**Kick-off: six-axis collaborative robot arm with a wrist camera**

Builders of small assembly and inspection stations want an arm that they can bolt to their own tables, beside people and without a fence. They integrate it themselves, so it must arrive as one unit, run from our 48 V control box and leave no cables outside to snag.

Targets:
- 1,000 arms a year, at a cost to make of no more than €6,500.
- Payload 4 kg at the tool face; reach 900 mm from the first axis to the tool face.
- Speed 180°/s at the first three axes and 225°/s at the wrist.
- Travel ±270° at base and tool, ±155° at the elbow and ±180° at the other three.
- Repeatability ±0.1 mm.
- Mass up to 25 kg, so that fitters can lift it on to a table.
- Usual work on 220 W.
- IP54, 0 to 50 °C.

It must fit:
- The table: four M10 bolts on a 156 mm circle and two 6 mm pins. The foot stays within 200 mm across, cable plug apart.
- Grippers to ISO 9409-1-50-4-M6, with 24 V and 1.5 A at the wrist.

Safety follows ISO 10218-1 and ISO/TS 15066. The arm has to notice contact with a person. If power fails at standstill, the tool may settle by 40 mm at most, and a trapped person must be freed without power.

The camera belongs to the arm and looks where the tool points.

We are a medium-sized machinery maker with turning, milling, sheet metal, welding, printing and assembly of our own. Suppliers nearby offer castings, forgings, extrusions, plastic and rubber mouldings, springs, heat treatment, gears and circuit boards.

## Design

## What the shoulder must hold

Reach and payload meet at the second axis, J2. I take links of 429 and 411.5 mm and a tool face 113.2 mm from the fifth axis. Stretched level, the tool face is then 429 + 411.5 + 113.2 = 954 mm out. The worst pose has the wrist turned, so that its sideways offset of 106 mm counts too: the tool face then lies up to √(106² + 113²) = 155 mm beyond the forearm, or 996 mm out. The payload asks 4 × 9.81 × 0.996 = 39 N m. The moving links add about 84 N m by weight estimate, so J2 holds 123 N m.

At the elbow the payload is up to 567 mm out and the total is about 51 N m. At the first wrist axis it is at most 155 mm out, for about 9 N m.

## Arms side by side, and two joint sizes

Forks would put bearings on both sides of each link, but they add parts and block folding. I set the arms side by side: the upper arm runs 146 mm beside the first axis, and the forearm comes back by 129.7 mm.

| Choice | Taken | Weighed against it | Why that loses |
|---|---|---|---|
| Joint sizes | three large, three small | one size for all | about 2.4 kg more at each wrist joint: 3 × 2.4 × 9.81 × 0.84 = 59 N m more at J2 |
| Reducer | strain wave, 100 to 1 | planetary | one arcminute of play is 0.28 mm at 954 mm |
| Large gear | size 25, high-torque series | size 32 | 142 mm across instead of 110, so the 120 mm barrel would grow to about 152 mm |
| Brake | latch with slipping clutch | spring-applied friction brake | its coil must hold off about 65 N all the time |
| Contact sensing | motor current | six torque sensors | cost |
| Links | castings | milling from solid | an 8.2 kg bar for an upper arm of about 1.2 kg |

Six different joints would each fit their load better, but would need six sets of tooling. Two sizes serve the cost aim.

## Torque through each axis

The gear's housing side holds the flexspline and its circular spline drives the output, so the true ratio is 101.

| | J1 to J3 | J4 to J6 |
|---|---|---|
| Largest held load | 123 N m | about 9 N m |
| Motor, lasting, at 75% efficiency | 2.1 × 101 × 0.75 = 159 N m | 0.55 × 101 × 0.75 = 42 N m |
| Gear, rated | 87 N m | 24 N m |
| Drive's peak | 157 N m | 54 N m |
| Motor speed needed / idle | 3,030 / 3,500 rpm | 3,788 / 4,300 rpm |

J2 holds more than its gear's rating for full life at speed, but less than the series' average limit of 140 N m. Only 157 − 123 = 34 N m is left to accelerate upward at full stretch, so the controller must slow such starts.

Each gear comes with a crossed-roller bearing. The one in J1 sees about 125 N m of tilt at rest, to be confirmed with the supplier. The upper arm's waist, 90 mm outside and 80 inside, has a section modulus of 26,900 mm³. The peak torque bends it to 157,000 / 26,900 = 6 MPa.

## A brake that needs almost no power

A friction brake for 157 / 101 = 1.55 N m, with two faces at 30 mm radius and a friction of 0.4, needs 1.55 / (2 × 0.03 × 0.4) = 65 N. I lock the rotor instead. A ratchet with four teeth turns with it, and four small springs lift two stop pins into its path. The large springs are held down with only 4 × 0.14 N/mm × 4.3 mm = 2.4 N.

All six coils together take 3 × 14.4 V × 0.13 A + 3 × 14.4 V × 0.08 A = 9 W, a small part of the 220 W.

The brake also lets go by hand. Each cap has a rubber button, sunk by 1 mm, over the push rod. Pressed 3 mm deep, its thin skin takes about 10 N by estimate and the brake's springs 2.4 N, so about 12 N frees a joint while the arm is borne. With J2's full 123 N m on the brake, 123 / 101 = 1.2 N m puts 51 N on the stop pins and 55 N on their guides. At a friction of 0.15 that adds 16 N, which makes 28 N: still a thumb's push.

A rigid catch would pass its blow to the gear. The plate that carries the pins is therefore guided on a disc that slips against a cork ring at about 250 N m on a large joint and 70 on a small one. This lies above the drives' peaks, and below the 369 and 110 N m that the gears bear for a moment.

## One tube for all cables

A tube runs through each joint, with a bore of 19 mm in large joints and 14 in small ones. Bus, supply and camera pair pass through it as loose fine-stranded wires in a greased braid, because J6 wrings them by 2,030° a metre. Seven sections, made on the bench, link the base connector, the joints' boards and the hand. Each joint has its own driver board, so motor leads never cross a joint.

Two encoders serve each joint: one reads the rotor, and one is geared to the cable tube and counts output turns.

## Ports and seals

Every port is a spigot in an H7 neck, clocked by a dowel and held by radial M3 screws. At a large port the clutch's 250 N m puts 250 / 0.053 / 16 = 295 N on each of sixteen screws. The forearm's root also gets sixteen, since it carries the elbow's moment on a smaller circle; wrist ports have eight.

Rubber bands cover the screws. At turning joints a V-seal bridges a 2.6 mm gap, its lip pressed by 0.7 mm. A rubber band seals each cap.

## Foot, hand and camera

Bolts on a 156 mm circle would meet the base's flare, so four scallops give their heads a seat 10 mm above the table. The foot stays 177 mm across.

The camera sits in a pod on the last link, its lens 81 mm from the tool axis and parallel to it. The window stands 168 − 113.2 = 55 mm ahead of the tool face, which keeps more of the gripper out of the picture. A board in the hand makes the gripper's 24 V.

## Materials and processes at 1,000 a year

| Pieces | Material | Process and what it asks |
|---|---|---|
| Base, housings, arms, elbow, end housing | aluminium A356 | gravity die cast; even walls, milled or turned only at seats |
| Output plates; bearing plates | aluminium 7075-T6; 6061-T6 | turned and drilled |
| Tool flange | aluminium 6061-T6 | turned, anodised |
| Motor shafts; cable tubes | steel C45; 11SMnPb30 | turned; flats or slots milled |
| Preload plates, levers, top plates | steel DC01 | laser-cut and bent; inner radius equal to the sheet |
| Brake discs, engaging plates; ratchets | 450 HB wear steel; 42CrMo4 | laser-cut, spring pockets milled; ratchets hardened |
| Stop pins | 16MnCr5 | cold headed, case hardened |
| Caps, camera shell | PC-ABS | injection moulded |
| Joint bands, gap seals and release buttons; light bands | NBR; EPDM | compression moulded |
| Base cover | aluminium 5052-H32 | laser-cut |

Strain wave gears, motors, bearings, encoders, solenoids, camera and connectors are bought.

## Building and opening it

Each joint is built on the bench: stator, gear with rotor, brake, output plate, boards. The arm then grows from the base outward, and each cable section is threaded on the way. A joint's top plate follows once the plugs have passed its tube. Caps, each with its release button glued in, and bands close the arm.

For service, four screws free a large cap and three a small one. A finger on the cap's button, or on the push rod below once the cap is off, releases the brake.

## Check against the brief

| Target | Verdict |
|---|---|
| Reach 900 mm | met: 954 mm |
| Payload 4 kg | held in the worst pose on paper, 123 of 140 N m; gear life to be tested |
| Speeds | motors idle above the need; to be tested under load; beside people the controller's cap may hold them lower |
| Travel | set by the controller; cable life at the ends to be tested |
| ±0.1 mm | to be tested |
| 25 kg | met: 22.6 kg |
| 220 W, IP54, 0 to 50 °C | to be tested |
| Table and foot | met: four 11 mm holes for M10 on a 156 mm circle, 178 of 200 mm across with the boss of the cable inlet; the two 6 mm pin holes are there, but their fit must still be set |
| Gripper face | met: four M6 on a 50 mm circle, 31.5 mm H7 centring and 6 mm H7 pin hole, as ISO 9409-1-50-4-M6 asks |
| 24 V, 1.5 A | missed with the camera light on: its 0.2 A comes from the same 1.5 A and leaves 1.3 A; the board's supply must grow to 1.7 A, and each socket's leads, reckoned at 1 A, must be rated for 1.5 A |
| No cables outside | met for the arm's own, which run inside from the base connector; a gripper's lead runs outside from its socket |
| Settling of 40 mm | a quarter turn of the rotor is 0.9°: about 16 mm from J2, 9 from J3 and 2 from J4, together 27 of 40 mm; the clutch's slip and the fall during the pin delay to be worked out; pin delay to be tested |
| Camera looks where the tool points | met: parallel to the tool axis, 81 mm beside it |
| ISO 10218-1, ISO/TS 15066, contact | to be tested |
| Freeing a person without power | open: on paper about 12 N on a cap's button frees its joint while a helper bears the arm, but unborne it can sink on to the person; the gears' drag to be tested |
| €6,500 at 1,000 a year | not costed; suppliers' quotes must be added up before release; two joint sizes, castings and current sensing serve it |

Weak spots, still open:
- J2 runs above its gear's rated torque when stretched. A gripper's overhang adds 3.9 N m per 100 mm at 4 kg. The gear's life over the real duty must be worked out; if it is too short, J2 needs size 32.
- Gear friction blurs contact sensing by current. The controller must therefore cap speed and torque beside people at what contact forces, measured to ISO/TS 15066, allow. That may slow its work below the brief's speeds, so the buyer has to be asked.
- Pushing a large joint through its clutch takes 250 / 0.954 = 262 N at the tool, before gravity. Taking a cap off to reach the push rod would be too slow for a trapped person, so every cap has a sunk, sealed button over its push rod, pressed without tools while a helper bears the arm. If nobody bears it, the arm sinks when the button of J2 or J3 is pressed, and the hand with its load can drop when that of J4 or J5 is. The drives need a relay that shorts the motor windings without power, to slow the fall; it isn't in the model yet.
- The small solenoid holds with little to spare, an estimated 1.9 N against 1.6. If a warm coil holds less, its 30% duty must rise.
- On the camera's side, a gripper must stay within about 48 mm of the tool axis until it is past the pod; whether the buyer's grippers do is not yet known.

design.py (build123d, millimetres) builds the pieces and their assembly, and ends with product, the parts list, where each made piece names the folder of its shop programs. Its other words: bodies: what moves as one, the first standing still; joins: how the copies of a body hold; joints: a tree, each at 0 in the pose drawn; stops: copies that meet at the end of a range; couples: gears, screws, belts and cables; followers: pushed along until they touch; springs: their two ends; order: each copy with the way it comes from, and how far; show: about six seconds of the product at work; stands: false if it is held, hung or bolted down; mounted: what a wall, door or bench holds; yearly: how many are made in a year; spec: the ratings, loads, sizes and flows of such a product; drives: what moves each axis; tools: tool points with their payload; unit: two parts of one bought reducer or screw; harnesses: wires and cables with their ends, holds and runs, cut to length; tolerances: datums, sizes and fits that matter, by piece. Part 1 of 4:

FILE: design.py
"""Six-axis collaborative arm with a wrist camera: reach 900, payload 4 kg."""
from math import acos, atan2, copysign, cos, degrees, dist, pi, prod, radians, sin, tan
from types import SimpleNamespace

from build123d import *


# ---- Links
SHOULDER_HEIGHT = 145.2
UPPER_ARM = 429
FOREARM = 411.5
FOREARM_BACK = 129.7  # sideways, from the upper arm to the forearm
TOOL_FACE = 113.2  # from the axis of J5
RATIO = 100

# ---- The two joint sizes. A joint's frame: z from its output seat toward its cap, x toward its side port.
LARGE = SimpleNamespace(
    name="Large", r=57.5, belly=60, crown=57, top=154, edge=9, axis=78, port=68, blend=10,
    rim=(3, 37.5, 62), skirt=(21.5, 48.5, 66),  # edges of the light band behind the port's axis: far side, middle, port side
    squeeze=(2.1, 1.7, 1.5), rib=2.2,  # how far the cap presses the band's rib down there, and the rib's width
    panel=42, post_r=50, post_angles=(45, 135, 225, 315), m=3, notch=9,
    wall=3.5, arm_wall=5, cap_wall=2.5, port_screws=16, clock=180, cap_post=25,
    gear_size=25, gear_r=55, gear_bolt_r=51, gear_m=4, gear_screw=35, spline_r=42.5, cup_r=31.5,
    out_bolt_r=38.5, out_screw=22, spline_z=15, brim_z=37, gear_end=40, seat=44,
    bearing="6807", journal=35, bore=19, shaft=30, circlip=(28.6, 1.5), rings=(67, 91),
    bearing_spring=(46.6, 39.2, 0.8, 2.2, 200), clutch_spring=(67.6, 57, 0.7, 2.4, 130),  # outside, bore, sheet, working height, N
    stator=86, stator_length=34, stack=23, air_gap=54, rotor_bore=40, ledge=85, slot_r=52, slot_width=10,
    disc_r=34, eye_r=27.2, guide_r=22, stop_r=24, lug_r=41, lug_width=10, board_r=53.5, board_flat=41, teeth=56, grommet=(8, 5),
    guide_d=6, guide_hole=6.3, guide_m=5, guide_thread=5, guide_head=(9, 1.5), guide_nut=("ISO4035", 8, 2.5),
    spring_d=3.2, spring_wire=0.25, spring_coils=9.5, spring_pocket=3.5,
    solenoid=(16, 14, 30), solenoid_axis=7.9, plunger_d=5.5, coil_watts=5,  # width, depth and length of the frame
    stop_d=5, stop_collar=6, stop_shank=4.5, stop_head=(5.8, 0.7),
    sink_at=(-1, -45), sink=(12, 15), sink_screw=(0, 4), bridge_at=(0, -38.5), pad=(16, 24),  # the boss, and the pad under all six transistors
    rated=87, peak=157, speed=180)  # the driver's current sets the peak
SMALL = SimpleNamespace(
    name="Small", r=43, belly=44.7, crown=42, top=114.5, edge=6, axis=54.5, port=51.5, blend=6,
    rim=(3, 31, 50), skirt=(17, 37, 53),
    squeeze=(1.6, 1.3, 1.3), rib=1,
    panel=30, post_r=35.5, post_angles=(60, 180, 300), m=2.5, notch=8,
    wall=3, arm_wall=4, cap_wall=2, port_screws=8, clock=90, cap_post=10,
    gear_size=17, gear_r=40, gear_bolt_r=37, gear_m=3, gear_screw=30, spline_r=30, cup_r=21.7,
    out_bolt_r=27, out_screw=18, spline_z=12.5, brim_z=29.5, gear_end=32, seat=35,
    bearing="6805", journal=25, bore=14, shaft=25, circlip=(23.9, 1.2), rings=(46, 65),
    bearing_spring=(36.6, 30.6, 0.6, 1.8, 110), clutch_spring=(51.6, 43.5, 0.5, 2.4, 50),
    stator=65, stator_length=21, stack=12, air_gap=39.5, rotor_bore=28, ledge=63, slot_r=38, slot_width=8,
    disc_r=27, eye_r=21.5, guide_r=18, stop_r=19, lug_r=31, lug_width=6, board_r=38.5, board_flat=29, teeth=46, grommet=(7, 4),
    guide_d=4, guide_hole=4.2, guide_m=3, guide_thread=4, guide_head=(6, 1.3), guide_nut=("ISO4032", 5.5, 2.4),
    spring_d=2.6, spring_wire=0.2, spring_coils=12.5, spring_pocket=3,
    solenoid=(12, 11, 20), solenoid_axis=6.3, plunger_d=4, coil_watts=3,
    stop_d=4, stop_collar=5.2, stop_shank=3.5, stop_head=(4.6, 0.5),
    sink_at=(-5.5, -33), sink=(13, 9), sink_screw=(3.5, 0), bridge_at=(0.5, -22.5), pad=(16, 21),
    rated=24, peak=54, speed=225)

# ---- Ports: a neck takes the next piece's spigot, and a slot in it the spigot's dowel; a rubber band covers the ring of screws.
BAND, BAND_WALL = 9, 1.5
NECK, NECK_WALL, SHOULDER, SPIGOT_WALL = 8, 3, 2.5, 5.5
SLIP, PRESS, HUB_PRESS, LEAD_IN = 0.04, 0.05, 0.08, 0.4  # play and interference on the diameter; chamfer at a fit
TUBE_PRESS, JOURNAL_PRESS, BAND_GRIP = 0.06, 0.01, 0.5  # on the diameter
PORT_M, PORT_SCREW, PORT_HEAD, PORT_THREAD, PORT_SCREW_Z, SUNK = 3, 8, (5.5, 0.4), 6, 3.5, 0.3  # screws ISO 14581
DOWEL, DOWEL_Z, DOWEL_SLOT = (3, 8), 5, 5
# At a turning joint a V-seal is stretched over a step of the output plate, and its greased lip runs on the housing's bare, milled face.
SEAL_GAP, SEAL_PRESS, SEAL_GRIP, SEAL_BODY, SEAL_LIP, SEAL_SLANT = 2.6, 0.7, 1.4, 1.6, 0.9, 34
SEAL_SEAT, SEAL_STEP, BAND_LIP = 2, 1.2, 0.5
FACE = NECK + SEAL_GAP
RIB_INSET, BAND_GUIDE = 0.5, 0.5  # the light band's rib stands back from the skin, and its inner lip meets the cap first
GASKET, GASKET_SEAT = 1.5, 1  # foam, free and squeezed
EDGE_BREAK, CAST_BREAK = 0.2, 0.5  # chamfers on cut edges that a hand meets: between two cut faces, and against a cast skin
PANEL_STEP, PANEL_BEVEL = 0.5, (5, 0.5)
PANEL_DEPTH = PANEL_STEP + PANEL_BEVEL[1]
PITCH = {2: 0.4, 2.5: 0.45, 3: 0.5, 4: 0.7, 5: 0.8, 6: 1}
CLEAR = {2: 2.4, 2.5: 2.9, 3: 3.4, 4: 4.5}

# ---- Drive
GEAR_SCREWS, OUT_SCREWS = 12, 16
WEB, HUB, BEARING_WIDTH, BEARING_SECTION, TUBE_BEAD = 6, 4.5, 7, 6, 1
CORD, GROOVE, GROOVE_DEPTH = 1, 1.5, 0.8
SEAT_RING = 2  # from each input bearing's outer face to the O-ring that keeps the gear's grease from passing its sliding seat
BULKHEAD_GAP, LEAD_ANGLE, LEAD_Y = 0.5, -30, -13  # the motor's leads lie midway between two gear screws, and pass the boards at this y

# ---- Brake and boards, heights above the housing's ledge; the brake is drawn released
# The clutch spring presses the brake disc on its lining, which slips at about 250 N m on a large joint and 70 on a small one:
# over what the joints hold, and under the 369 and 110 N m that their gears bear for a moment.
# Stop pins and guides are sized for the blow that brings plate and disc up to the rotor's speed. At each start the drive tries its brake: coil off, the rotor must meet the pins.
RECESS, DISC_ROOM, DISC, FRICTION, THIN, THICK = 4.4, 2.4, 1.5, 0.5, 1, 1.5
GUIDE_LENGTH, STROKE = 6, 2
DISC_TOP = -FRICTION
ENGAGING_Z = DISC_TOP + GUIDE_LENGTH - STROKE - THICK
SPRING_FREE, SPRING_ANGLE, POCKET_DEPTH = 8.2, 22.5, 0.7  # the four springs stand beside the guides, in pockets of brake disc and engaging plate
SPRING_Z = DISC_TOP - POCKET_DEPTH
SPRING_FITTED = round(ENGAGING_Z + POCKET_DEPTH - SPRING_Z, 2)
STOP_LENGTH, STOP_COLLAR = 5, 1.5
RATCHET_Z, PIVOT_Z, PIVOT_D, LEVER_Z, LEVER_LOW, EAR = 7.8, 7.3, 2, 10.3, 5, 3
LUG_ANGLE, GUIDE_ANGLE, BRIDGE, TAB_TIP, LEVER_PLAY, PIN_PRESS = 20, 45, (2, 7), 2.5, 0.3, 0.02
CODE_Z, CODE_THICK, BOARD = 12.3, 0.5, 1.6  # the reader stands 1.8 over the disc, and reads from 1.25 to 2.25
CODE_HUB, SHAFT_STEP, SHAFT_END, HUB_SCREW_Z, HUB_SCREW_ANGLES = 3, 13.4, 17, 15.2, (150, 210)
SINK_GAP, SINK_PAD = 3.6, 4  # the board squeezes the pad by a tenth, the bridge's transistors by a third
SPREADER, SPREADER_M, SPREADER_SCREW, SPREADER_HEAD, SPREADER_SINK = 2.5, 2.5, 8, (4.7, 0.4), 5.5  # screws ISO 14581
ENCODER_Z, BOARD_POST, STUD = 15.5, 7, 5
DRIVER_Z = ENCODER_Z + BOARD + BOARD_POST
SINK_Z = DRIVER_Z - SINK_GAP - SPREADER
TOP_Z = DRIVER_Z + BOARD + BOARD_POST
MODULE, PINION_TEETH, GEAR_Z, GEAR_FACE, SENSOR_SHAFT, FLAT, BACKLASH = 0.5, 28, 26.5, 3.5, 3, 0.4, 0.06
TUBE_KEY = (3, 1)
SOLENOID_Z, SOLENOID_GAP, SOLENOID_FLANGE, SOLENOID_HOLES = 14, 2.7, 12, (17.5, 27.5)
# The tail's diameter and its length beyond the solenoid; the rod's diameter and its play under the cap's button while the brake is on.
# The rod is screwed down the plunger to set the brake; pressed by hand, it frees the brake.
PLUNGER_TAIL, PUSH_ROD = (3.4, 3), (2, 1)
ROD_TIP = LEVER_Z + THIN - SOLENOID_Z
# The release button is glued into a scoop of the cap, over a hole above the rod: the scoop's depth and width, the hole, the stud's diameter and height, and the skin round it
RELEASE_DEPTH, RELEASE_WIDTH, RELEASE_HOLE, RELEASE_STUD, RELEASE_SKIN = 3.2, 15, 11, (5, 2.2), 0.6
MESH_SET = 0.6  # slot that sets the gears' mesh
HEADER_PINS, HEADER_PITCH, HEADER_TAIL, HEADER_REACH, TIE_FINGER = 7, 2, 2.8, 4, (6, 6)
# Where the sockets stand on the boards, the free lengths of their leads, the height of their loops, and their pins
LARGE.sockets = {"tube": (-38, -6), "port": (32, 12.5), "motor": (19, -38), "brake": (-16, 40), "counter": (-35, 16), "tube video": (22.5, -12), "port video": (28.5, -12)}
SMALL.sockets = {"tube": (-18, 20.5), "port": (23, 12), "motor": (23, -14.2), "brake": (-13, 29.5), "counter": (-26, -14), "tube video": (19.5, 21.5), "port video": (25, 21.5)}
LARGE.leads, LARGE.loop = {"tube": 58, "port": 46, "motor": 112, "brake": 32, "counter": 21, "tube video": 55, "port video": 55}, 52
SMALL.leads, SMALL.loop = {"tube": 42, "port": 34, "motor": 75, "brake": 22, "counter": 16, "tube video": 45, "port video": 40}, 44
LARGE.phase_wire, SMALL.phase_wire = ("AWG16 PTFE flex", 10.5), ("AWG22 PTFE flex", 4)  # the most that stays in one lead while a joint holds at rest; 13 and 5.5 A r.m.s. at peak torque
LARGE.shunt, SMALL.shunt = 3, 5  # milliohms; at a gain of 20 the drives read up to 27 and 16 A either way
LARGE.coil_amps, SMALL.coil_amps = 0.13, 0.08  # the solenoids are pulled in at 48 V for 0.1 s, then held at 30% duty
LARGE.coil_fuse, SMALL.coil_fuse = 0.16, 0.1
LARGE.contact_amps, SMALL.contact_amps = 13, 10  # the large motor's plug has high-current contacts
TOOL_SOCKETS = {"hand": (18, -7), "digital": (-17.5, 8), "analogue": (-17.5, -10.5), "light": (4.5, 15), "guide": (0, 22),
                "button 1": (14, 11), "button 2": (-8, 16), "button 3": (0, -14), "hand video": (13, 2), "camera video": (18.5, 2)}
PINS = {"trunk": "+48V GND +48V LOGIC CANH +48V GND GND SAFE CANL", "wrist": "+48V GND LOGIC CANH +48V GND SAFE CANL",
        "wrist feed": "FEED GND LOGIC CANH FEED GND SAFE CANL", "hand": "LOGIC GND CANH CANL",
        "large motor": "WINDING GND - U V W", "small motor": "WINDING GND U V W", "brake": "COIL BRAKE", "video": "VIDEO_P VIDEO_N",
        "counter": "+3V3 GND SCK MISO CS2", "header": "+3V3 GND SCK MISO MOSI CS1 +5V", "digital": "TOOL24 DI0 DI1 DI2 DO0 DO1 DO2 GND",
        "analogue": "TOOL24 DI3 DO3 AI GND", "light": "+24V LIGHT", "guide": "FREE1 GND FREE2",
        "button 1": "KEY1 GND", "button 2": "KEY2 GND", "button 3": "KEY3 GND"}
LARGE.bus, LARGE.port_bus, SMALL.bus, SMALL.port_bus = "trunk", "trunk", "wrist", "wrist feed"

for s in (LARGE, SMALL):
    s.neck_r = s.r - BAND_WALL
    s.spigot_r = s.neck_r - NECK_WALL
    s.way_r = s.spigot_r - SHOULDER
    s.race_r = s.journal / 2 + BEARING_SECTION
    s.lip = s.gear_end + 1.5
    s.rear_bearing = s.lip - s.bearing_spring[3] - BEARING_WIDTH
    s.front_ring_z, s.rear_ring_z = WEB - BEARING_WIDTH + SEAT_RING, s.rear_bearing + BEARING_WIDTH - SEAT_RING
    s.stator_z = s.seat + BULKHEAD_GAP
    s.stack_z = s.stator_z + (s.stator_length - s.stack) / 2
    s.bulkhead = s.stator_z + s.stator_length + BULKHEAD_GAP
    s.lead_z = (s.stack_z + s.stack + s.stator_z + s.stator_length) / 2
    s.gear_thread = s.spline_z + 1 + s.gear_screw - s.seat + 1
    s.lug_thread = s.ledge - s.bulkhead + 1.2
    s.tube_r = s.bore / 2 + 1.5
    s.gear_seat_r = s.tube_r - 0.3
    s.tube_end = s.ledge + GEAR_Z + GEAR_FACE + TUBE_BEAD
    s.code_seat_r = s.shaft / 2 - 1.5
    s.clutch_r = s.clutch_spring[0] / 2 + 0.4
    s.tip_r = s.stop_r + s.stop_d / 2 - 0.5
    s.code_r = s.tip_r + 0.5
    s.arm_y = s.tip_r + 1.5
    s.pivot_x = -s.tip_r - 3
    s.pivot_length = 2 * round(s.arm_y + 2.8)
    s.solenoid_y = s.arm_y + SOLENOID_GAP
    s.rod_y = s.solenoid_y + s.solenoid_axis
    s.tab = s.rod_y + TAB_TIP - s.arm_y - 2 * THIN
    s.tail_end = s.solenoid[2] + PLUNGER_TAIL[1]
    s.rod_length = round(s.top - RELEASE_DEPTH - PUSH_ROD[1] - STROKE - s.ledge - SOLENOID_Z - ROD_TIP, 1)
    s.sensor_x = -MODULE * (s.teeth + PINION_TEETH) / 2
    s.free_skirt = [edge + more for edge, more in zip(s.skirt, s.squeeze)]  # the light band before the cap squeezes it
    s.header_at = (6 - s.post_r, 12)
    s.cap_seat = s.ledge + TOP_Z + THICK + s.cap_post
ROOT = SimpleNamespace(**vars(SMALL) | {"port_screws": LARGE.port_screws})  # the forearm's root: a small port that carries the elbow's moment

# ---- Base
BASE_HEIGHT = SHOULDER_HEIGHT - LARGE.axis
FOOT_R, FOOT_EDGE, BASE_FLARE = 88.5, 5, (72, 36)
BOLT_R, BOLT_HOLE, BOLT_SEAT, SCALLOP = 78, 11, 10, (17.5, 19.5)
FOOT_PIN, FOOT_PIN_ANGLE = 6, 36
BASE_WALL, FOOT_FLANGE, FOOT_OPENING = 6, 9, 51
COVER_R, COVER_RECESS, COVER_SCREW_R, GASKET_R = 66, 3.5, 60, 56.5
INLET_Y, INLET_Z, INLET_BOSS, INLET_FOOT, INLET_THREAD = 89, 25, 17, 18.5, 20
HORN, HORN_TIP, HORN_TOP = (8, 5), 39, 22.5  # the inlet's wires are tied to it

# ---- Arms: radius and distance from either end, up to the waist
ELBOW_REACH = 66
UPPER_ARM_LENGTH = UPPER_ARM - 2 * LARGE.port
FOREARM_LENGTH = FOREARM - ELBOW_REACH - SMALL.port
UPPER_ARM_ROWS = ((LARGE.r, BAND), (54.3, 34), (47.5, 92), (45, UPPER_ARM_LENGTH / 2))
FOREARM_ROWS = ((SMALL.r, BAND), (39, 58), (35.2, 112), (34.3, FOREARM_LENGTH / 2))
ELBOW_OFFSET = FOREARM_BACK - LARGE.axis
ELBOW_WALL = 4

# ---- End module. Its frame: z along the tool axis from the axis of J5, y toward the camera.
FRONT, FLANGE_FACE, FLANGE_EDGE = 100, 110.5, 3
REGISTER, CENTRING, CENTRING_DEPTH, TOOL_CIRCLE, TOOL_M, TOOL_THREAD, TOOL_PIN = 63, 31.5, 6, 50, 6, 9, 6  # ISO 9409-1-50-4-M6
FLANGE_SCREW_R, FLANGE_SCREW_ANGLE, FLANGE_SINK = 36, 60, (7.5, 5.5)
FLANGE_PILOT_R, FLANGE_PILOT, FLANGE_THREAD, DOWEL_AT = 32, 4.5, 8.2, (36, 0)
FLANGE_RING, FLANGE_RING_Z = 62, 97.5
FLANGE_POCKET_R, FLANGE_POCKET_Z, TOOL_SLEEVE, SLEEVE_GRIP = 20, 102, 24, 3  # the bus is gripped at the tip of a long grommet, and loops back inside the flange
END_WALL, END_LEDGE, END_LEDGE_R, END_RING = 6, (60, 64), 22, 89
BUTTON_Z, BUTTON_ANGLES, BUTTON_D, BUTTON_SEAT, BUTTON_THREAD = 79, (33, 147, 270), 14, 41.3, 10
SOCKET_ANGLES, SOCKET_Z, SOCKET_SEAT, SOCKET_THREAD = (180, 225), 80, 42, 8
STATUS_R, STATUS_WIDTH, LAMP_ANGLES = 39.5, 3.5, [22.5 + 45 * k for k in range(8)]
LAMP_R, PIPE_R, PIPE_D, PIPE_LENGTH = 27.5, 40.4, 2, 29  # light pipes slant from the tool board's lamps to the status ring
PIPE_SPOT = (3, 1, 0.9)  # across, deep, point: a spotted seat under the status ring starts each pipe's drill on its axis, and leads the pipe in
TOOL_BOARD_R, TOOL_POST_R, TOOL_POST, TOOL_POST_ANGLES, TOOL_GROMMET = 31, 27, 5, (45, 180, 315), (12, 3)
TOOL_BOARD_Z = END_LEDGE[1] + TOOL_POST
# Camera pod: z, half width, underside, top
POD_REAR = ((55, 19, 64, 91), (57, 25, 58, 96), (62, 30, 53.5, 100.5), (72, 33.5, 50.5, 104.5), (86, 35.3, 49, 106.7), (FRONT, 36, 48.5, 107.5))
POD_FRONT = ((FRONT, 36, 48.5, 107.5), (134, 35, 49.7, 105.7), (168, 32.5, 52, 102))
POD_FULLNESS, POD_EDGE, LENS_Y, WINDOW = 3.2, 2, 81, (20, 0.7)
POD_FACE = POD_FRONT[-1][0]
# Camera neck: y, half width, rear end
NECK_ROWS = ((31, 28.5, 56), (36, 23.5, 57), (41, 20.5, 58.5), (45, 20, 61), (49, 22.5, 62), (55, 27.5, 63))
POD_SCREW_AT, POD_LUG, SCOOP_REAR, SCOOP_FRONT = (25, 57.5), 5.5, (20, 62.5), (18, 65)
PAD_Y, PAD_END, PAD_THICK = (67, 87), 93, 1.2
WING_SWITCH, WING_TILT = (33, 80), 7  # x and z under the pad's wings
DIMPLE_AT, DIMPLE = (-24, 88), 7
POD_WALL, SHELL_WALL, SHELL_FILLET, FACE_PLATE, FACE_RIM = 4.2, 2, 1, 2, 2.2
CAMERA_POST_X, CAMERA_POST, LIGHT_POST, FREE_SWITCH = 20, 30, 25, 8
CAMERA_SOCKET = (4, 2.9, 4.25)
LIGHT_Z = FRONT + CAMERA_POST + BOARD + LIGHT_POST

UP = (Align.CENTER, Align.CENTER, Align.MIN)
DOWN = (Align.CENTER, Align.CENTER, Align.MAX)


# ---- Sketches and places that several pieces share
def broken(points):
    """A closed outline; a third number at a corner is its chamfer."""
    out = []
    for before, corner, after in zip([points[-1], *points], points, [*points[1:], points[0]]):
        here = Vector(*corner[:2])
        steps = [(Vector(*p[:2]) - here).normalized() * corner[2] for p in (before, after)] if len(corner) > 2 else [Vector()]
        out += [(round((here + step).X, 4), round((here + step).Y, 4)) for step in steps]
    return out


def section(*points):
    """The half section (r, z) of a round piece."""
    with BuildSketch(Plane.XZ) as sketch:
        with BuildLine():
            Polyline(*broken(points), close=True)
        make_face()
    return sketch.sketch


def ring(inner, outer, z0, z1):
    return section((inner, z0), (outer, z0), (outer, z1), (inner, z1))


def polar(r, angle):
    return r * cos(radians(angle)), r * sin(radians(angle))


def circle_of(r, count, start=0):
    return [polar(r, start + k * 360 / count) for k in range(count)]


def radial(r, angle, z):
    """A place on a cylinder, with z pointing outward."""
    return Rot(Z=angle) * Pos(r, 0, z) * Rot(Y=90)


def port_angles(s):
    return [(k + 0.5) * 360 / s.port_screws for k in range(s.port_screws)]


def port_seat(s):
    return Pos(s.port, 0, s.axis) * Rot(Y=90)


def port_screw_places(s):
    return [radial(s.neck_r - SUNK, angle, PORT_SCREW_Z) for angle in port_angles(s)]


def spigot_threads(s):
    return [radial(s.spigot_r, angle, PORT_SCREW_Z) for angle in port_angles(s)]


def spigot_dowel(s):
    return radial(s.spigot_r, 0, DOWEL_Z)


def posts(s):
    return [polar(s.post_r, angle) for angle in s.post_angles]


def gear_bolts(s):
    return circle_of(s.gear_bolt_r, GEAR_SCREWS, 180 / GEAR_SCREWS)


def out_bolts(s):
    return circle_of(s.out_bolt_r, OUT_SCREWS)


def lugs(s):
    return circle_of(s.lug_r, 4, LUG_ANGLE)


def guides(s):
    return circle_of(s.guide_r, 4, GUIDE_ANGLE)


def springs(s):
    return circle_of(s.guide_r, 4, SPRING_ANGLE)


def stop_pins(s):
    return circle_of(s.stop_r, 2, 90)


def sink_screws(s):
    return [tuple(Vector(s.sink_at) + Vector(s.sink_screw) * side)[:2] for side in (1, -1)]


def at(points, z):
    return [Pos(x, y, z) for x, y in points]


def both(x, y):
    return [(x, y), (-x, y)]


def hoop(points):
    return Wire([Edge.make_spline(points, periodic=True, parameters=list(range(len(points) + 1)))])


def tapped(d, depth):
    """A blind tapped hole down from z = 0: the thread, the deeper core hole and the drill's point."""
    core, floor = (d - PITCH[d]) / 2, -depth - 3 * PITCH[d]
    with BuildPart() as hole:
        revolve(section((0, 0.5), (d / 2, 0.5), (d / 2, -depth), (core, -depth), (core, floor), (0, floor - 0.6 * core)))
    return hole.part


def spotted(d, depth, tip):
    """The seat that a stub drill leaves in a slanting face, about z = 0."""
    with BuildPart() as seat:
        revolve(section((0, depth), (d / 2, depth), (d / 2, -depth), (0, -depth - tip)))
    return seat.part


def bend_section(x, y, z, side, up, thickness):
    """A right-angle bend about a line along x through (y, z); its inner radius is the sheet's thickness."""
    with BuildSketch(Plane.YZ.offset(x)) as sketch:
        with Locations((y, z)):
            Circle(2 * thickness)
            Circle(thickness, mode=Mode.SUBTRACT)
        with Locations((y + side * 2 * thickness, z + up * 2 * thickness)):
            Rectangle(4 * thickness, 4 * thickness, mode=Mode.INTERSECT)
    return sketch.sketch


def neck(s, clock=0):
    """The neck of a port, with the countersinks of its screws and, at that angle, the slot of its dowel."""
    head = PORT_HEAD[0] / 2
    with BuildPart() as part:
        revolve(section((s.spigot_r, 0), (s.neck_r, 0), (s.neck_r, NECK), (s.spigot_r, NECK, LEAD_IN)))
        with Locations(*port_screw_places(s)):
            Cylinder(CLEAR[PORT_M] / 2, 2 * NECK_WALL + 1, mode=Mode.SUBTRACT)
            with Locations((0, 0, 2 * SUNK)):
                Cone(1, head + 2 * SUNK, head + 2 * SUNK - 1, align=DOWN, mode=Mode.SUBTRACT)
        with Locations(Rot(Z=clock) * Pos(s.neck_r, 0, NECK)):
            Box(3 * NECK_WALL, DOWEL[0] + SLIP, DOWEL_SLOT, align=DOWN, mode=Mode.SUBTRACT)
    return part.part


# ---- Joint housing, light band and cap: all three are cut from one barrel
def barrel_radius(s, z):
    rows = ((BAND, s.r), (s.axis, s.belly), (s.top - s.edge, s.crown))
    return sum(r * prod((z - b) / (a - b) for b, _ in rows if b != a) for a, r in rows)


def barrel(s, inset=0, start=BAND):
    with BuildPart() as part:
        with BuildSketch(Plane.XZ):
            with BuildLine():
                side = ThreePointArc(*[(barrel_radius(s, z) - inset, z) for z in (0, s.axis, s.top - inset)])
                Polyline(side @ 1, (0, s.top - inset), (0, 0), side @ 0)
            make_face()
        revolve()
        fillet(part.edges().sort_by(Axis.Z)[-1], s.edge - inset)
        split(bisect_by=Plane.XY.offset(start))
    return part.part.rotate(Axis.Z, 180)


def collar(s):
    """The blend that leads from the barrel's skin out to the round port."""
    rows = []
    for t in [k / 6 for k in range(7)]:
        row = []
        for a in [k * pi / 16 for k in range(32)]:
            start = Vector(s.port, s.r * sin(a), s.axis - s.r * cos(a))
            wrap, z = radians(82) * sin(a), s.axis - (s.r + s.blend) * cos(a)
            r = barrel_radius(s, z) - 0.15
            corner = Vector((r - start.Y * sin(wrap)) / cos(wrap), start.Y, start.Z)
            row.append(start * (1 - t) ** 2 + corner * 2 * t * (1 - t) + Vector(r * cos(wrap), r * sin(wrap), z) * t * t)
        rows.append(row)
    wires = [hoop(row) for row in rows] + [hoop([Vector(0, 0.6 * p.Y, p.Z) for p in rows[-1]])]
    return Solid(Shell([Face(wires[0]), *Shell.make_loft(wires[:-1]).faces(), *Shell.make_loft(wires[-2:], True).faces(), Face(wires[-1])])).fix()


def behind(s, seam, shift=0):
    """All that lies on the cap's side of a slanted seam."""
    reach = s.belly + 0.5
    with BuildPart() as part:
        with BuildSketch(Plane.XZ):
            with BuildLine():
                arc = ThreePointArc(*[(k * reach, s.axis + z + shift) for k, z in zip((-1, 0, 1), seam)])
                Polyline(arc @ 1, (reach, s.top + 20), (-reach, s.top + 20), arc @ 0)
            make_face()
        extrude(amount=reach, both=True)
    return part.part


def lead_slot(s):
    """The stator goes in with its leads ahead of it, and their roots pass along this slot beside its seat"""
    inner = s.stator / 2 - 3.5
    with BuildPart() as part:
        with BuildSketch(Plane.XY.offset(s.seat - 3)):
            with Locations(Rot(Z=LEAD_ANGLE) * Pos((inner + s.slot_r) / 2, 0)):
                RectangleRounded(s.slot_r - inner, s.slot_width, 1.5)
        extrude(amount=s.ledge - s.seat + 4)
    return part.part


def rear_room(s, stock=0):
    """The room for brake and boards with the cable way to the port, round the drive's seat, the posts and the cooling boss"""
    motor_r, ledge = s.stator / 2 + s.wall, s.ledge
    threads_r, threads_end = s.gear_r + s.wall, s.seat + s.gear_thread + 1
    with BuildPart() as posts_part:
        with Locations(*at(posts(s), s.bulkhead)):
            Cylinder(s.m + 1, ledge + ENCODER_Z - s.bulkhead, align=UP)
    with BuildPart() as sink:
        with BuildSketch(Plane.XY.offset(s.bulkhead)):
            with Locations(s.sink_at):
                RectangleRounded(*s.sink, 2)
        extrude(amount=ledge + SINK_Z + stock - s.bulkhead)
    with BuildPart() as webs:
        with Locations((s.sink_at[0], s.sink_at[1] - 8, s.bulkhead)):
            Box(s.sink[0] - 3, 16, ledge + ENCODER_Z - 3 - s.bulkhead, align=UP)
        with Locations(*[Rot(Z=angle) * Pos(s.post_r + 13, 0, s.bulkhead) for angle in s.post_angles]):
            Box(26, 2 * s.m, ledge + ENCODER_Z - 3 - s.bulkhead, align=UP)
        add(behind(s, s.rim, -3), mode=Mode.SUBTRACT)
    with BuildPart() as way:
        with BuildSketch(Plane.YZ.offset(s.r / 2)):
            with Locations((0, s.axis)):
                Circle(s.way_r)
        extrude(amount=s.port + 1 - s.r / 2)
        revolve(section((0, 0), (threads_r, 0), (threads_r, threads_end), (threads_r - 4, threads_end + 4),
                        (motor_r, threads_end + 6), (motor_r, ledge), (0, ledge)), mode=Mode.SUBTRACT)
    with BuildPart() as bowl:
        add(barrel(s, s.wall, ledge))
        fillet(bowl.faces().sort_by(Axis.Z)[0].edges(), 1.5)
    with BuildPart() as room:
        add(behind(s, s.rim, stock))
        Cylinder(s.belly - s.wall - 1.8, ledge, align=UP, mode=Mode.SUBTRACT)
        add(bowl.part)
        add(way.part)
        add(lead_slot(s))
        add(posts_part.part, mode=Mode.SUBTRACT)
        add(sink.part, mode=Mode.SUBTRACT)
        add(webs.part, mode=Mode.SUBTRACT)
    return room.part


def housing(s):
    stack_end = s.stack_z + s.stack
    with BuildPart() as part:
        add(barrel(s, start=1))
        add(collar(s))
        split(bisect_by=Plane.XY.offset(FACE))
        add(rear_room(s), mode=Mode.SUBTRACT)
        add(port_seat(s) * neck(s))
        # seats of gear, stator and brake disc
        revolve(section((0, 0), (s.gear_r + LEAD_IN, 0), (s.gear_r + LEAD_IN, FACE), (s.gear_r, FACE + LEAD_IN), (s.gear_r, s.seat),
                        (s.stator / 2, s.seat, LEAD_IN), (s.stator / 2, stack_end), (s.stator / 2 - 1, stack_end), (s.stator / 2 - 1, s.bulkhead),
                        (s.eye_r, s.bulkhead), (s.eye_r, s.ledge - RECESS), (s.clutch_r, s.ledge - RECESS), (s.clutch_r, s.ledge + 1),
                        (0, s.ledge + 1)), mode=Mode.SUBTRACT)
        revolve(ring(0, s.disc_r + 0.2, s.ledge - DISC_ROOM, s.ledge + 1), mode=Mode.SUBTRACT)
        with Locations(*[place * Rot(X=180) for place in at(gear_bolts(s), s.seat)]):
            add(tapped(s.gear_m, s.gear_thread), mode=Mode.SUBTRACT)
        with Locations(*at(lugs(s), s.ledge)):
            add(tapped(s.m, s.lug_thread), mode=Mode.SUBTRACT)
        with Locations(*at(posts(s), s.ledge + ENCODER_Z)):
            add(tapped(s.m, STUD + 1), mode=Mode.SUBTRACT)
        with Locations(*at(sink_screws(s), s.ledge + SINK_Z)):
            add(tapped(SPREADER_M, SPREADER_SCREW - SPREADER + 1), mode=Mode.SUBTRACT)
    return part.part


def light_band(s):
    """The cap's gasket: it shows between the housing's milled rim and the cap, whose edge presses its rib; a lip stands inside each."""
    with BuildPart() as upper_lip:
        add(barrel(s, s.cap_wall + 0.1))
        add(behind(s, s.rim, 1), mode=Mode.INTERSECT)
        add(behind(s, s.free_skirt, BAND_GUIDE), mode=Mode.SUBTRACT)
    with BuildPart() as crown:
        add(barrel(s, RIB_INSET))
        add(behind(s, s.rim, 1), mode=Mode.INTERSECT)
        add(barrel(s, RIB_INSET + s.rib), mode=Mode.SUBTRACT)
        add(behind(s, s.free_skirt), mode=Mode.SUBTRACT)
    with BuildPart() as lower_lip:
        add(barrel(s, s.wall + 0.1, s.ledge + 3))
        add(behind(s, s.rim, -2), mode=Mode.INTERSECT)
        add(behind(s, s.rim, 1), mode=Mode.SUBTRACT)
    with BuildPart() as part:
        add(barrel(s))
        add(behind(s, s.rim), mode=Mode.INTERSECT)
        add(behind(s, s.skirt), mode=Mode.SUBTRACT)
        add(crown.part)
        add(upper_lip.part)
        add(lower_lip.part)
        add(barrel(s, s.wall + 1, 1), mode=Mode.SUBTRACT)
    return part.part


def cap_form(s, inset=0):
    """The cap's outside with its sunk, bevelled panel, screw notches and the release button's scoop; with an inset, its inside."""
    floor, top = s.cap_seat + s.cap_wall - inset, s.top - inset
    with BuildPart() as notch:
        with BuildSketch(Plane.XY.offset(floor)):
            with Locations((s.post_r + 10, 0)):
                SlotCenterToCenter(20, s.notch - 1 + 1.6 * inset)
        extrude(amount=12, taper=-3)
    with BuildPart() as scoop:
        with BuildSketch(Plane.XY.offset(s.top - RELEASE_DEPTH - inset)):
            with Locations((s.rod_y + 10, 0)):
                SlotCenterToCenter(20, RELEASE_WIDTH + 2 * inset)
        extrude(amount=12, taper=-3)
    with BuildPart() as part:
        add(barrel(s, inset))
        revolve(section((0, top - PANEL_DEPTH), (s.panel - PANEL_STEP, top - PANEL_DEPTH), (s.panel, top - PANEL_BEVEL[1]),
                        (s.panel + 2 * PANEL_BEVEL[0], top + PANEL_BEVEL[1]), (0, top + PANEL_BEVEL[1])), mode=Mode.SUBTRACT)
        with Locations(*[Rot(Z=angle) for angle in s.post_angles]):
            add(notch.part, mode=Mode.SUBTRACT)
        add(scoop.part, rotation=(0, 0, 90), mode=Mode.SUBTRACT)
    return part.part


def cap(s):
    with BuildPart() as part:
        add(cap_form(s))
        add(behind(s, s.skirt), mode=Mode.INTERSECT)
        add(cap_form(s, s.cap_wall), mode=Mode.SUBTRACT)
        with Locations(*at(posts(s), s.cap_seat)):
            Cylinder(CLEAR[s.m] / 2, s.cap_wall, align=UP, mode=Mode.SUBTRACT)
        with Locations((0, s.rod_y, s.top - RELEASE_DEPTH)):
            Cylinder(RELEASE_HOLE / 2, s.cap_wall, align=DOWN, mode=Mode.SUBTRACT)
    return part.part


def make_release_button():
    """A rim that is glued round the cap's hole, a thin skin, and a stud for the finger."""
    (stud, height), hole, rim = RELEASE_STUD, RELEASE_HOLE / 2, RELEASE_WIDTH / 2 - 0.2
    with BuildPart() as part:
        revolve(section((0, 0), (rim, 0), (rim, 1), (hole, 1), (hole, RELEASE_SKIN), (stud / 2, RELEASE_SKIN), (stud / 2, height, 0.4), (0, height)))
    return part.part


def joint_band(s):
    grip = s.neck_r - BAND_GRIP / 2
    lip = [(s.r - 0.3, BAND + BAND_LIP), (s.r - 0.9, BAND + BAND_LIP)]  # it seals on an arm's shoulder, and shields a turning joint's seal
    bead = [(s.r, 2.7), (s.r - 0.3, 3), (s.r, 3.3)]
    with BuildPart() as part:
        revolve(section((grip, 0), (s.r, 0), *bead, (s.r, BAND - 0.4), *lip, (s.neck_r, NECK), (grip, NECK - 0.5)))
    return part.part


def gap_seal_section(s):
    """From the top of the bore round the body to the lip's tip, as moulded."""
    bore, root, top, (out, down) = s.spigot_r - SEAL_SEAT - SEAL_GRIP / 2, s.spigot_r + LEAD_IN, SEAL_GAP + SEAL_PRESS, polar(SEAL_LIP, 90 - SEAL_SLANT)
    tip = root + (top - SEAL_BODY) / tan(radians(SEAL_SLANT))
    return (bore, SEAL_BODY), (bore, 0), (root + out, 0), (root + out, SEAL_BODY - down), (tip + out, top - down), (tip, top), (root, SEAL_BODY)


def gap_seal(s):
    with BuildPart() as part:
        revolve(section(*gap_seal_section(s)))
    return part.part


# ---- Base, arms and elbow
def base_form(stock=0):
    with BuildPart() as part:
        with BuildSketch(Plane.XZ):
            with BuildLine():
                flare = ThreePointArc((FOOT_R - 0.2, FOOT_EDGE), BASE_FLARE, (LARGE.r, BASE_HEIGHT))
                Polyline(flare @ 1, (0, BASE_HEIGHT), (0, -stock), (FOOT_R + 0.05 * stock, -stock), flare @ 0)
            make_face()
        revolve()
        with BuildSketch(Plane.XZ.offset(-INLET_Y - 3 * stock)):  # boss of the cable inlet
            with Locations((0, INLET_Z)):
                Circle(INLET_BOSS)
            Polygon((-INLET_FOOT, -stock), (INLET_FOOT, -stock), (INLET_BOSS, INLET_Z), (-INLET_BOSS, INLET_Z), align=None)
        extrude(amount=35)
        with Locations(*at(circle_of(BOLT_R, 4, 45), BOLT_SEAT)):
            Cone(*SCALLOP, BASE_HEIGHT - BOLT_SEAT, align=UP, mode=Mode.SUBTRACT)
    return part.part


def base_room():
    boss_r = SCALLOP[1] + BASE_WALL - 1
    with BuildPart() as part:
        revolve(section((0, -5), (FOOT_OPENING, -5), (FOOT_OPENING, FOOT_FLANGE), (FOOT_R - BASE_WALL - 4, FOOT_FLANGE, 5),
                        (BASE_FLARE[0] - BASE_WALL - 1, BASE_FLARE[1]), (LARGE.way_r, BASE_HEIGHT - 4), (LARGE.way_r, BASE_HEIGHT + 1), (0, BASE_HEIGHT + 1)))
        with Locations(*at(circle_of(BOLT_R, 4, 45), 0)):
            Cylinder(boss_r, BASE_HEIGHT, align=UP, mode=Mode.SUBTRACT)
        fillet([edge for edge in part.edges() for bolt in circle_of(BOLT_R, 4, 45)
                if all(abs(dist(tuple(edge @ t)[:2], bolt) - boss_r) < 0.01 for t in (0, 0.5, 1))], 2)
        with BuildSketch(Plane.YZ) as horn:
            Polygon((FOOT_OPENING + 0.5, 0), (FOOT_OPENING + 0.5 + HORN[1], 0), (FOOT_OPENING + 0.5 + HORN[1], HORN_TOP), (HORN_TIP, HORN_TOP),
                    (HORN_TIP, HORN_TOP - HORN[1]), (FOOT_OPENING + 0.5, HORN_TOP - HORN[1]), align=None)
            fillet(horn.vertices(), 2)
        extrude(amount=HORN[0] / 2, both=True, mode=Mode.SUBTRACT)
    return part.part


def make_base():
    with BuildPart() as part:
        add(base_form())
        foot, inlet = part.faces().sort_by(Axis.Z)[0], part.faces().filter_by(Plane.XZ).sort_by(Axis.Y)[-1]
        chamfer([*foot.edges(), *inlet.edges().sort_by(Axis.Z)[1:]], CAST_BREAK)
        add(base_room(), mode=Mode.SUBTRACT)
        add(Pos(Z=BASE_HEIGHT) * neck(LARGE))
        Cylinder(COVER_R + 0.3, COVER_RECESS, align=UP, mode=Mode.SUBTRACT)
        Cylinder(GASKET_R, COVER_RECESS + GASKET_SEAT, align=UP, mode=Mode.SUBTRACT)
        with Locations(*at(circle_of(BOLT_R, 4, 45), 0)):
            Cylinder(BOLT_HOLE / 2, BOLT_SEAT, align=UP, mode=Mode.SUBTRACT)
        with Locations(*at(circle_of(BOLT_R, 2, FOOT_PIN_ANGLE), 0)):
            Cylinder(FOOT_PIN / 2, BOLT_SEAT, align=UP, mode=Mode.SUBTRACT)
        with Locations(*[place * Rot(X=180) for place in at(circle_of(COVER_SCREW_R, 4, 45), COVER_RECESS)]):
            add(tapped(3, 5.5), mode=Mode.SUBTRACT)
        with Locations(radial(INLET_Y, 90, INLET_Z)):
            Cylinder(INLET_THREAD / 2, 26, align=DOWN, mode=Mode.SUBTRACT)
    return part.part


def make_base_cover():
    with BuildPart() as part:
        with BuildSketch():
            Circle(COVER_R)
            with Locations(*circle_of(COVER_SCREW_R, 4, 45)):
                Circle(CLEAR[3] / 2, mode=Mode.SUBTRACT)
        extrude(amount=THICK)
    return part.part


def make_base_gasket():
    with BuildPart() as part:
        revolve(ring(FOOT_OPENING + 0.5, GASKET_R - 0.3, 0, GASKET))
    return part.part


def waist(rows, inset=0):
    """The outline of a waisted arm from end to end."""
    length = 2 * rows[-1][1]
    return [(r - inset, z) for r, z in rows] + [(r - inset, length - z) for r, z in rows[-2::-1]]


def arm_form(rows):
    with BuildPart() as part:
        with BuildSketch(Plane.XZ):
            with BuildLine():
                side = Spline(*waist(rows))
                Polyline(side @ 1, (0, (side @ 1).Y), (0, BAND), side @ 0)
            make_face()
        revolve()
    return part.part


def arm_room(s, rows):
    length, bore = 2 * rows[-1][1], s.spigot_r - SPIGOT_WALL
    with BuildPart() as part:
        with BuildSketch(Plane.XZ):
            with BuildLine():
                side = Spline(*waist(((s.r - 1.5, BAND + 11), *rows[1:]), s.arm_wall))
                Polyline(side @ 1, (bore, length - BAND - 1), (bore, length + 5), (0, length + 5), (0, -5), (bore, -5), (bore, BAND + 1), side @ 0)
            make_face()
        revolve()
    return part.part


def arm_ends(root, s, rows):
    return (root, Location()), (s, Pos(Z=2 * rows[-1][1]) * Rot(X=180))


def arm(root, s, rows):
    length, spigot = 2 * rows[-1][1], s.spigot_r - SLIP / 2
    with BuildPart() as part:
        add(arm_form(rows))
        for end, shoulder in ((0, BAND), (length, length - BAND)):
            revolve(section((0, end), (spigot, end, LEAD_IN), (spigot, shoulder), (0, shoulder)))
        add(arm_room(s, rows), mode=Mode.SUBTRACT)
        for port, place in arm_ends(root, s, rows):
            with Locations(*[place * spot for spot in spigot_threads(port)]):
                Cylinder(PORT_M / 2, SPIGOT_WALL + 1, align=DOWN, mode=Mode.SUBTRACT)
            with Locations(place * spigot_dowel(port)):
                Cylinder((DOWEL[0] - PIN_PRESS) / 2, SPIGOT_WALL + 1, align=DOWN, mode=Mode.SUBTRACT)
    return part.part


ELBOW_OUTLET = Pos(ELBOW_REACH, 0, -ELBOW_OFFSET) * Rot(Y=90)
ELBOW_CLOCKS = (90, 180)


def elbow_form(hollow=False):
    """Circles fanned about the inner corner, from the large port down to the small one."""
    end_wall = LARGE.r - LARGE.way_r
    with BuildPart() as part:
        for share in [k / 6 for k in range(7)]:
            a = share * pi / 2
            inner = (ELBOW_REACH - LARGE.r) * (1 - share) + (ELBOW_OFFSET - SMALL.r) * share
            outer = ((cos(a) / (ELBOW_REACH + LARGE.r)) ** 2 + (sin(a) / (ELBOW_OFFSET + SMALL.r)) ** 2) ** -0.5
            out = Vector(-cos(a), 0, -sin(a))
            with BuildSketch(Plane(Vector(ELBOW_REACH, 0, 0) + out * (outer + inner) / 2, out, (sin(a), 0, -cos(a)))):
                Circle((outer - inner) / 2 - hollow * (ELBOW_WALL + (end_wall - ELBOW_WALL) * cos(2 * a) ** 2))
        loft()
    return part.part

def make_elbow():
    with BuildPart() as part:
        add(elbow_form())
        add(elbow_form(hollow=True), mode=Mode.SUBTRACT)
        add(neck(LARGE, ELBOW_CLOCKS[0]))
        add(ELBOW_OUTLET * neck(ROOT, ELBOW_CLOCKS[1]))
    return part.part


# ---- End module and camera
def full(angle, fullness):
    return [copysign(abs(v) ** (2 / fullness), v) for v in polar(1, angle)]


def pod_outline(z, half, low, high, inset=0):
    points = [full(7.5 + 15 * k - 90, POD_FULLNESS) for k in range(24)]
    return hoop([Vector((half - inset) * u, (low + high) / 2 + ((high - low) / 2 - inset) * v, z) for u, v in points])


def pod_rear(inset=0):
    depth = FRONT - POD_REAR[0][0]
    return Solid.make_loft([pod_outline(z + inset * (FRONT - z) / depth, *row, inset) for z, *row in POD_REAR])


def pod_front(inset=0):
    return Solid.make_loft([pod_outline(*row, inset) for row in POD_FRONT])


def camera_neck():
    with BuildPart() as part:
        for y, half, rear in NECK_ROWS:
            with BuildSketch(Plane.XZ.offset(-y)) as row:
                with Locations((0, (rear + FRONT) / 2)):
                    Rectangle(2 * half, FRONT - rear)
                fillet(row.vertices().group_by(Axis.Y)[0], 0.8 * half)
        loft()
    return part.part


def pad_zone():
    """The outline of the hand-guiding pad, which wraps round the back of the pod."""
    with BuildPart() as part:
        with BuildSketch(Plane.YZ):
            with Locations((sum(PAD_Y) / 2, PAD_END - 25)):
                RectangleRounded(PAD_Y[1] - PAD_Y[0], 50, 5)
        extrude(amount=40, both=True)
    return part.part


def end_form():
    with BuildPart() as recess:
        add(pad_zone())
        add(pod_rear(PAD_THICK), mode=Mode.SUBTRACT)
    with BuildPart() as part:
        add(pod_rear())
        add(recess.part, mode=Mode.SUBTRACT)
        add(camera_neck())
        revolve(ring(0, SMALL.r, SMALL.axis, FRONT))
    return part.part


def end_room(stock=0):
    inner, (ledge_back, ledge) = SMALL.r - END_WALL, END_LEDGE
    with BuildPart() as part:
        add(pod_rear(POD_WALL))
        with Locations(*at(both(*POD_SCREW_AT), FRONT)):
            Cylinder(6, 45, align=DOWN, mode=Mode.SUBTRACT)
        with BuildSketch(Plane.XY.offset(FRONT)):
            with Locations(*both(CAMERA_POST_X + 10, LENS_Y)):
                SlotCenterToCenter(20, 7)
        extrude(amount=-11, mode=Mode.SUBTRACT)
        revolve(section((0, SMALL.axis - 1), (SMALL.way_r, SMALL.axis - 1), (SMALL.way_r, ledge_back), (END_LEDGE_R, ledge_back), (END_LEDGE_R, ledge + stock),
                        (FLANGE_PILOT_R - 1, ledge + stock), (FLANGE_PILOT_R - 1, ledge - 0.5), (inner, ledge - 0.5, 1.5), (inner, END_RING - 2, 1.5),
                        (FLANGE_PILOT_R, END_RING), (FLANGE_PILOT_R - stock, END_RING + 0.5), (FLANGE_PILOT_R - stock, FRONT + 2), (0, FRONT + 2)))
        with BuildSketch(Plane.XZ.offset(-30)):  # cable way through the neck
            with Locations((0, 79)):
                RectangleRounded(24, 14, 5)
        extrude(amount=-32)
    return part.part


END_SEAT, END_CLOCK = Pos(Z=SMALL.axis) * Rot(X=180), 180
BUTTON_PLACES = [radial(BUTTON_SEAT, angle, BUTTON_Z) for angle in BUTTON_ANGLES]
SOCKET_PLACES = [radial(SOCKET_SEAT, angle, SOCKET_Z) for angle in SOCKET_ANGLES]
PIPE_SLANT = round(degrees(atan2(PIPE_R - LAMP_R, FRONT - TOOL_BOARD_Z - BOARD)))
PIPE_PLACES = [Rot(Z=angle) * Pos(PIPE_R, 0, FRONT) * Rot(Y=PIPE_SLANT) for angle in LAMP_ANGLES]
SWITCH_PLACES = [Pos(x, sum(PAD_Y) / 2, z) * Rot(Y=turn) for x, z, turn in (
    (*WING_SWITCH, WING_TILT - 90), (0, POD_REAR[0][0] + PAD_THICK, 0), (-WING_SWITCH[0], WING_SWITCH[1], 90 - WING_TILT))]
FLANGE_SCREWS = circle_of(FLANGE_SCREW_R, 4, FLANGE_SCREW_ANGLE)
TOOL_HOLES, TOOL_PIN_AT = circle_of(TOOL_CIRCLE / 2, 4, 45), (-TOOL_CIRCLE / 2, 0)
FLANGE_MOUTHS = ((TOOL_HOLES, TOOL_FACE, TOOL_M), ([TOOL_PIN_AT], TOOL_FACE, TOOL_PIN), (FLANGE_SCREWS, FLANGE_FACE, FLANGE_SINK[0]))
TOOL_POSTS = [polar(TOOL_POST_R, angle) for angle in TOOL_POST_ANGLES]
CAMERA_POSTS = both(CAMERA_POST_X, LENS_Y)


def make_end_housing():
    with BuildPart() as part:
        add(end_form())
        add(end_room(), mode=Mode.SUBTRACT)
        add(END_SEAT * neck(SMALL, END_CLOCK))
        with Locations((0, 0, FRONT)):
            Cone(FLANGE_PILOT_R, FLANGE_PILOT_R + LEAD_IN, LEAD_IN, align=DOWN, mode=Mode.SUBTRACT)
        for points, z, d, depth in ((FLANGE_SCREWS, FRONT, 4, FLANGE_THREAD), (both(*POD_SCREW_AT), FRONT, 3, 6), (CAMERA_POSTS, FRONT, 2.5, STUD + 1)):
            with Locations(*at(points, z)):
                add(tapped(d, depth), mode=Mode.SUBTRACT)
        with Locations(*at(TOOL_POSTS, END_LEDGE[1])):
            Cylinder(2.5 / 2, 5, align=DOWN, mode=Mode.SUBTRACT)
        with Locations((*DOWEL_AT, FRONT)):
            CounterBoreHole(DOWEL[0] / 2 - 0.1, (DOWEL[0] - PIN_PRESS) / 2, 4.4, 5)
        for places, face, thread in ((BUTTON_PLACES, BUTTON_D + 0.5, BUTTON_THREAD), (SOCKET_PLACES, 12, SOCKET_THREAD)):
            with Locations(*places):
                Cylinder(face / 2, 3, align=UP, mode=Mode.SUBTRACT)
                Cylinder(thread / 2, 6, align=DOWN, mode=Mode.SUBTRACT)
        with Locations(*PIPE_PLACES):
            add(spotted(*PIPE_SPOT), mode=Mode.SUBTRACT)
            Cylinder((PIPE_D - PRESS) / 2, PIPE_LENGTH + 2, mode=Mode.SUBTRACT)
        with Locations(*SWITCH_PLACES):
            Cylinder(FREE_SWITCH / 2 + 0.05, 2 * POD_WALL + 1, mode=Mode.SUBTRACT)
    return part.part


def make_guiding_pad():
    with BuildPart() as part:
        add(pod_rear())
        add(pad_zone(), mode=Mode.INTERSECT)
        add(pod_rear(PAD_THICK), mode=Mode.SUBTRACT)
    return part.part


def make_tool_flange():
    floor, pilot = TOOL_FACE - CENTRING_DEPTH, FLANGE_PILOT_R - SLIP / 2
    with BuildPart() as part:
        revolve(section((0, FLANGE_POCKET_Z), (FLANGE_POCKET_R, FLANGE_POCKET_Z), (FLANGE_POCKET_R, FRONT - FLANGE_PILOT, 1),
                        (pilot, FRONT - FLANGE_PILOT, LEAD_IN), (pilot, FRONT), (STATUS_R, FRONT),
                        (STATUS_R, FRONT + STATUS_WIDTH), (SMALL.r, FRONT + STATUS_WIDTH, EDGE_BREAK), (SMALL.r, FLANGE_FACE),
                        (REGISTER / 2, FLANGE_FACE), (REGISTER / 2, TOOL_FACE, LEAD_IN), (CENTRING / 2, TOOL_FACE, LEAD_IN), (CENTRING / 2, floor), (0, floor)))
        fillet(part.edges().filter_by(GeomType.CIRCLE).group_by(SortBy.RADIUS)[-1].sort_by(Axis.Z)[-1], FLANGE_EDGE)
        revolve(ring(FLANGE_PILOT_R - GROOVE_DEPTH, FLANGE_PILOT_R, FLANGE_RING_Z - GROOVE / 2, FLANGE_RING_Z + GROOVE / 2), mode=Mode.SUBTRACT)
        with Locations(*at(TOOL_HOLES, TOOL_FACE)):
            add(tapped(TOOL_M, TOOL_THREAD), mode=Mode.SUBTRACT)
        with Locations((*TOOL_PIN_AT, TOOL_FACE)):
            CounterBoreHole(TOOL_PIN / 2 - 0.1, TOOL_PIN / 2, TOOL_PIN + 0.5, TOOL_PIN + 1.5)
        with Locations(*at(FLANGE_SCREWS, FLANGE_FACE)):
            CounterBoreHole(CLEAR[4] / 2, FLANGE_SINK[0] / 2, FLANGE_SINK[1])
        with Locations((*DOWEL_AT, FRONT)):
            Cylinder(DOWEL[0] / 2 + 0.05, 5, align=UP, mode=Mode.SUBTRACT)
        for spots, z, d in FLANGE_MOUTHS:
            with Locations(*at(spots, z)):
                Cone(d / 2 - EDGE_BREAK, d / 2 + EDGE_BREAK, 2 * EDGE_BREAK, align=DOWN, mode=Mode.SUBTRACT)
    return part.part


def make_status_ring():
    with BuildPart() as part:
        revolve(section((STATUS_R + 0.1, 0), (SMALL.r, 0), (SMALL.r - 0.1, STATUS_WIDTH - 0.15), (STATUS_R + 0.2, STATUS_WIDTH - 0.15)))
    return part.part


def scoops(grow=0):
    """The two flutes under the camera shell, through which a driver reaches its screws."""
    with BuildPart() as part:
        for z, (x, y) in ((FRONT + POD_LUG, SCOOP_REAR), (POD_FACE + 1, SCOOP_FRONT)):
            with BuildSketch(Plane.XY.offset(z - (POD_LUG + 1) * (grow > 0 and z < POD_FACE))):
                with Locations((x + 15, y - 15)):
                    RectangleRounded(30 + 2 * grow, 30 + 2 * grow, 5.5 + grow)
        loft()
        mirror(about=Plane.YZ)
    return part.part


def face_outline(inset, depth):
    """The camera's front face, drawn in by inset, as a slab of that depth."""
    with BuildPart() as part:
        extrude(Face(pod_outline(*POD_FRONT[-1], inset)), amount=depth, dir=(0, 0, -1))
        with BuildSketch(Plane.XY.offset(POD_FACE)):
            with Locations(*both(SCOOP_FRONT[0] + 15, SCOOP_FRONT[1] - 15)):
                RectangleRounded(30 + 2 * inset, 30 + 2 * inset, 5.5 + inset)
        extrude(amount=-depth, mode=Mode.SUBTRACT)
    return part.part


def shell_form():
    with BuildPart() as part:
        add(pod_front())
        fillet(part.faces().sort_by(Axis.Z)[-1].edges(), POD_EDGE)
        add(scoops(), mode=Mode.SUBTRACT)
        add(face_outline(FACE_RIM, FACE_PLATE), mode=Mode.SUBTRACT)
        add(face_outline(FACE_RIM + 3, FACE_PLATE + SHELL_WALL), mode=Mode.SUBTRACT)
        with Locations(*at(both(*POD_SCREW_AT), FRONT)):
            Cylinder(CLEAR[3] / 2, POD_LUG, align=UP, mode=Mode.SUBTRACT)
    return part.part


def shell_room():
    with BuildPart() as part:
        add(pod_front(SHELL_WALL))
        add(scoops(SHELL_WALL), mode=Mode.SUBTRACT)
        split(bisect_by=Plane.XY.offset(POD_FACE - FACE_PLATE - SHELL_WALL), keep=Keep.BOTTOM)
        ledge, walls = part.faces().sort_by(Axis.Z)[-1], part.faces().sort_by(Axis.Y)
        flutes = [edge for wall in (walls[0], walls[-1]) for edge in wall.edges() if edge.bounding_box().size.Z > SHELL_WALL]
        fillet([*ledge.edges(), *flutes], SHELL_FILLET)
    return part.part


def shell_ribs():
    """Two ribs under the roof, whose ends reach into the rear shell and set the front shell to it"""
    roof = POD_FRONT[0][3]
    with BuildPart() as part:
        for z, width, low, high in ((FRONT, 1.4, roof - 7, roof - 1.2), (FRONT + 20, 1.8, roof - 7.3, roof - 2), (POD_FACE - 3, 2.8, roof - 8.5, roof - 6.5)):
            with BuildSketch(Plane.XY.offset(z)):
                with Locations((9, (low + high) / 2)):
                    Rectangle(width, high - low)
        loft(ruled=True)
        with Locations((9, roof - 7, FRONT)):
            Box(1.4, 7 - POD_WALL - 0.5, 2.5, align=(Align.CENTER, Align.MIN, Align.MAX))
        mirror(about=Plane.YZ)
    return part.part


def pod_seal(depth, play=0):
    """The way of the camera's gasket: along the pod's wall, and inside the two screws"""
    with BuildPart() as opening:
        extrude(Face(pod_outline(*POD_FRONT[0], POD_WALL + play)), amount=depth, dir=(0, 0, 1))
        with Locations(*at(both(*POD_SCREW_AT), FRONT)):
            Cylinder(6 + play, depth, align=UP, mode=Mode.SUBTRACT)
    with BuildPart() as part:
        extrude(Face(pod_outline(*POD_FRONT[0], 1 - play)), amount=depth, dir=(0, 0, 1))
        with BuildSketch(Plane.XY.offset(FRONT)):
            with Locations(*[Pos(x, y) * Rot(Z=copysign(40, x) - 90) * Pos(5, 0) for x, y in both(*POD_SCREW_AT)]):
                SlotCenterToCenter(10, 6.4 - 2 * play)
        extrude(amount=depth, mode=Mode.SUBTRACT)
        add(opening.part, mode=Mode.SUBTRACT)
    return part.part


def make_camera_gasket():
    return pod_seal(GASKET)


def make_camera_shell():
    with BuildPart() as part:
        add(shell_form())
        add(shell_room(), mode=Mode.SUBTRACT)
        add(shell_ribs())
        add(pod_seal(GASKET_SEAT, 0.2), mode=Mode.SUBTRACT)
    return part.part


def make_camera_face():
    with BuildPart() as part:
        add(face_outline(FACE_RIM + 0.15, FACE_PLATE))
        with Locations((0, LENS_Y, POD_FACE)):
            CounterBoreHole(WINDOW[0] / 2 - 1.5, WINDOW[0] / 2 + 0.2, WINDOW[1])
        with Locations((*DIMPLE_AT, POD_FACE)):
            Cone(DIMPLE / 2 - 0.5, DIMPLE / 2, 0.5, align=DOWN, mode=Mode.SUBTRACT)
    return part.part


# ---- Turned pieces of the drive
def seat_groove(s, z):
    return ring(s.race_r, s.race_r + GROOVE_DEPTH, z - GROOVE / 2, z + GROOVE / 2)


def output_plate_section(s):
    spigot, seat, floor = s.spigot_r - SLIP / 2, s.race_r, WEB - BEARING_WIDTH
    step = s.spigot_r - SEAL_SEAT  # carries the gap seal
    return ((s.tube_r + 0.25, -HUB, LEAD_IN), (s.race_r + 2.5, -HUB, 1), (s.race_r + 2.5, 0), (spigot, 0, LEAD_IN), (spigot, NECK, LEAD_IN),
            (step, NECK), (step, NECK + SEAL_STEP, 0.2), (s.spline_r + SLIP / 2, NECK + SEAL_STEP, LEAD_IN), (s.spline_r + SLIP / 2, WEB), (seat, WEB, LEAD_IN), (seat, floor),
            (s.race_r - 1.5, floor), (s.race_r - 1.5, floor - 0.5), (s.tube_r + 0.25, floor - 0.5))
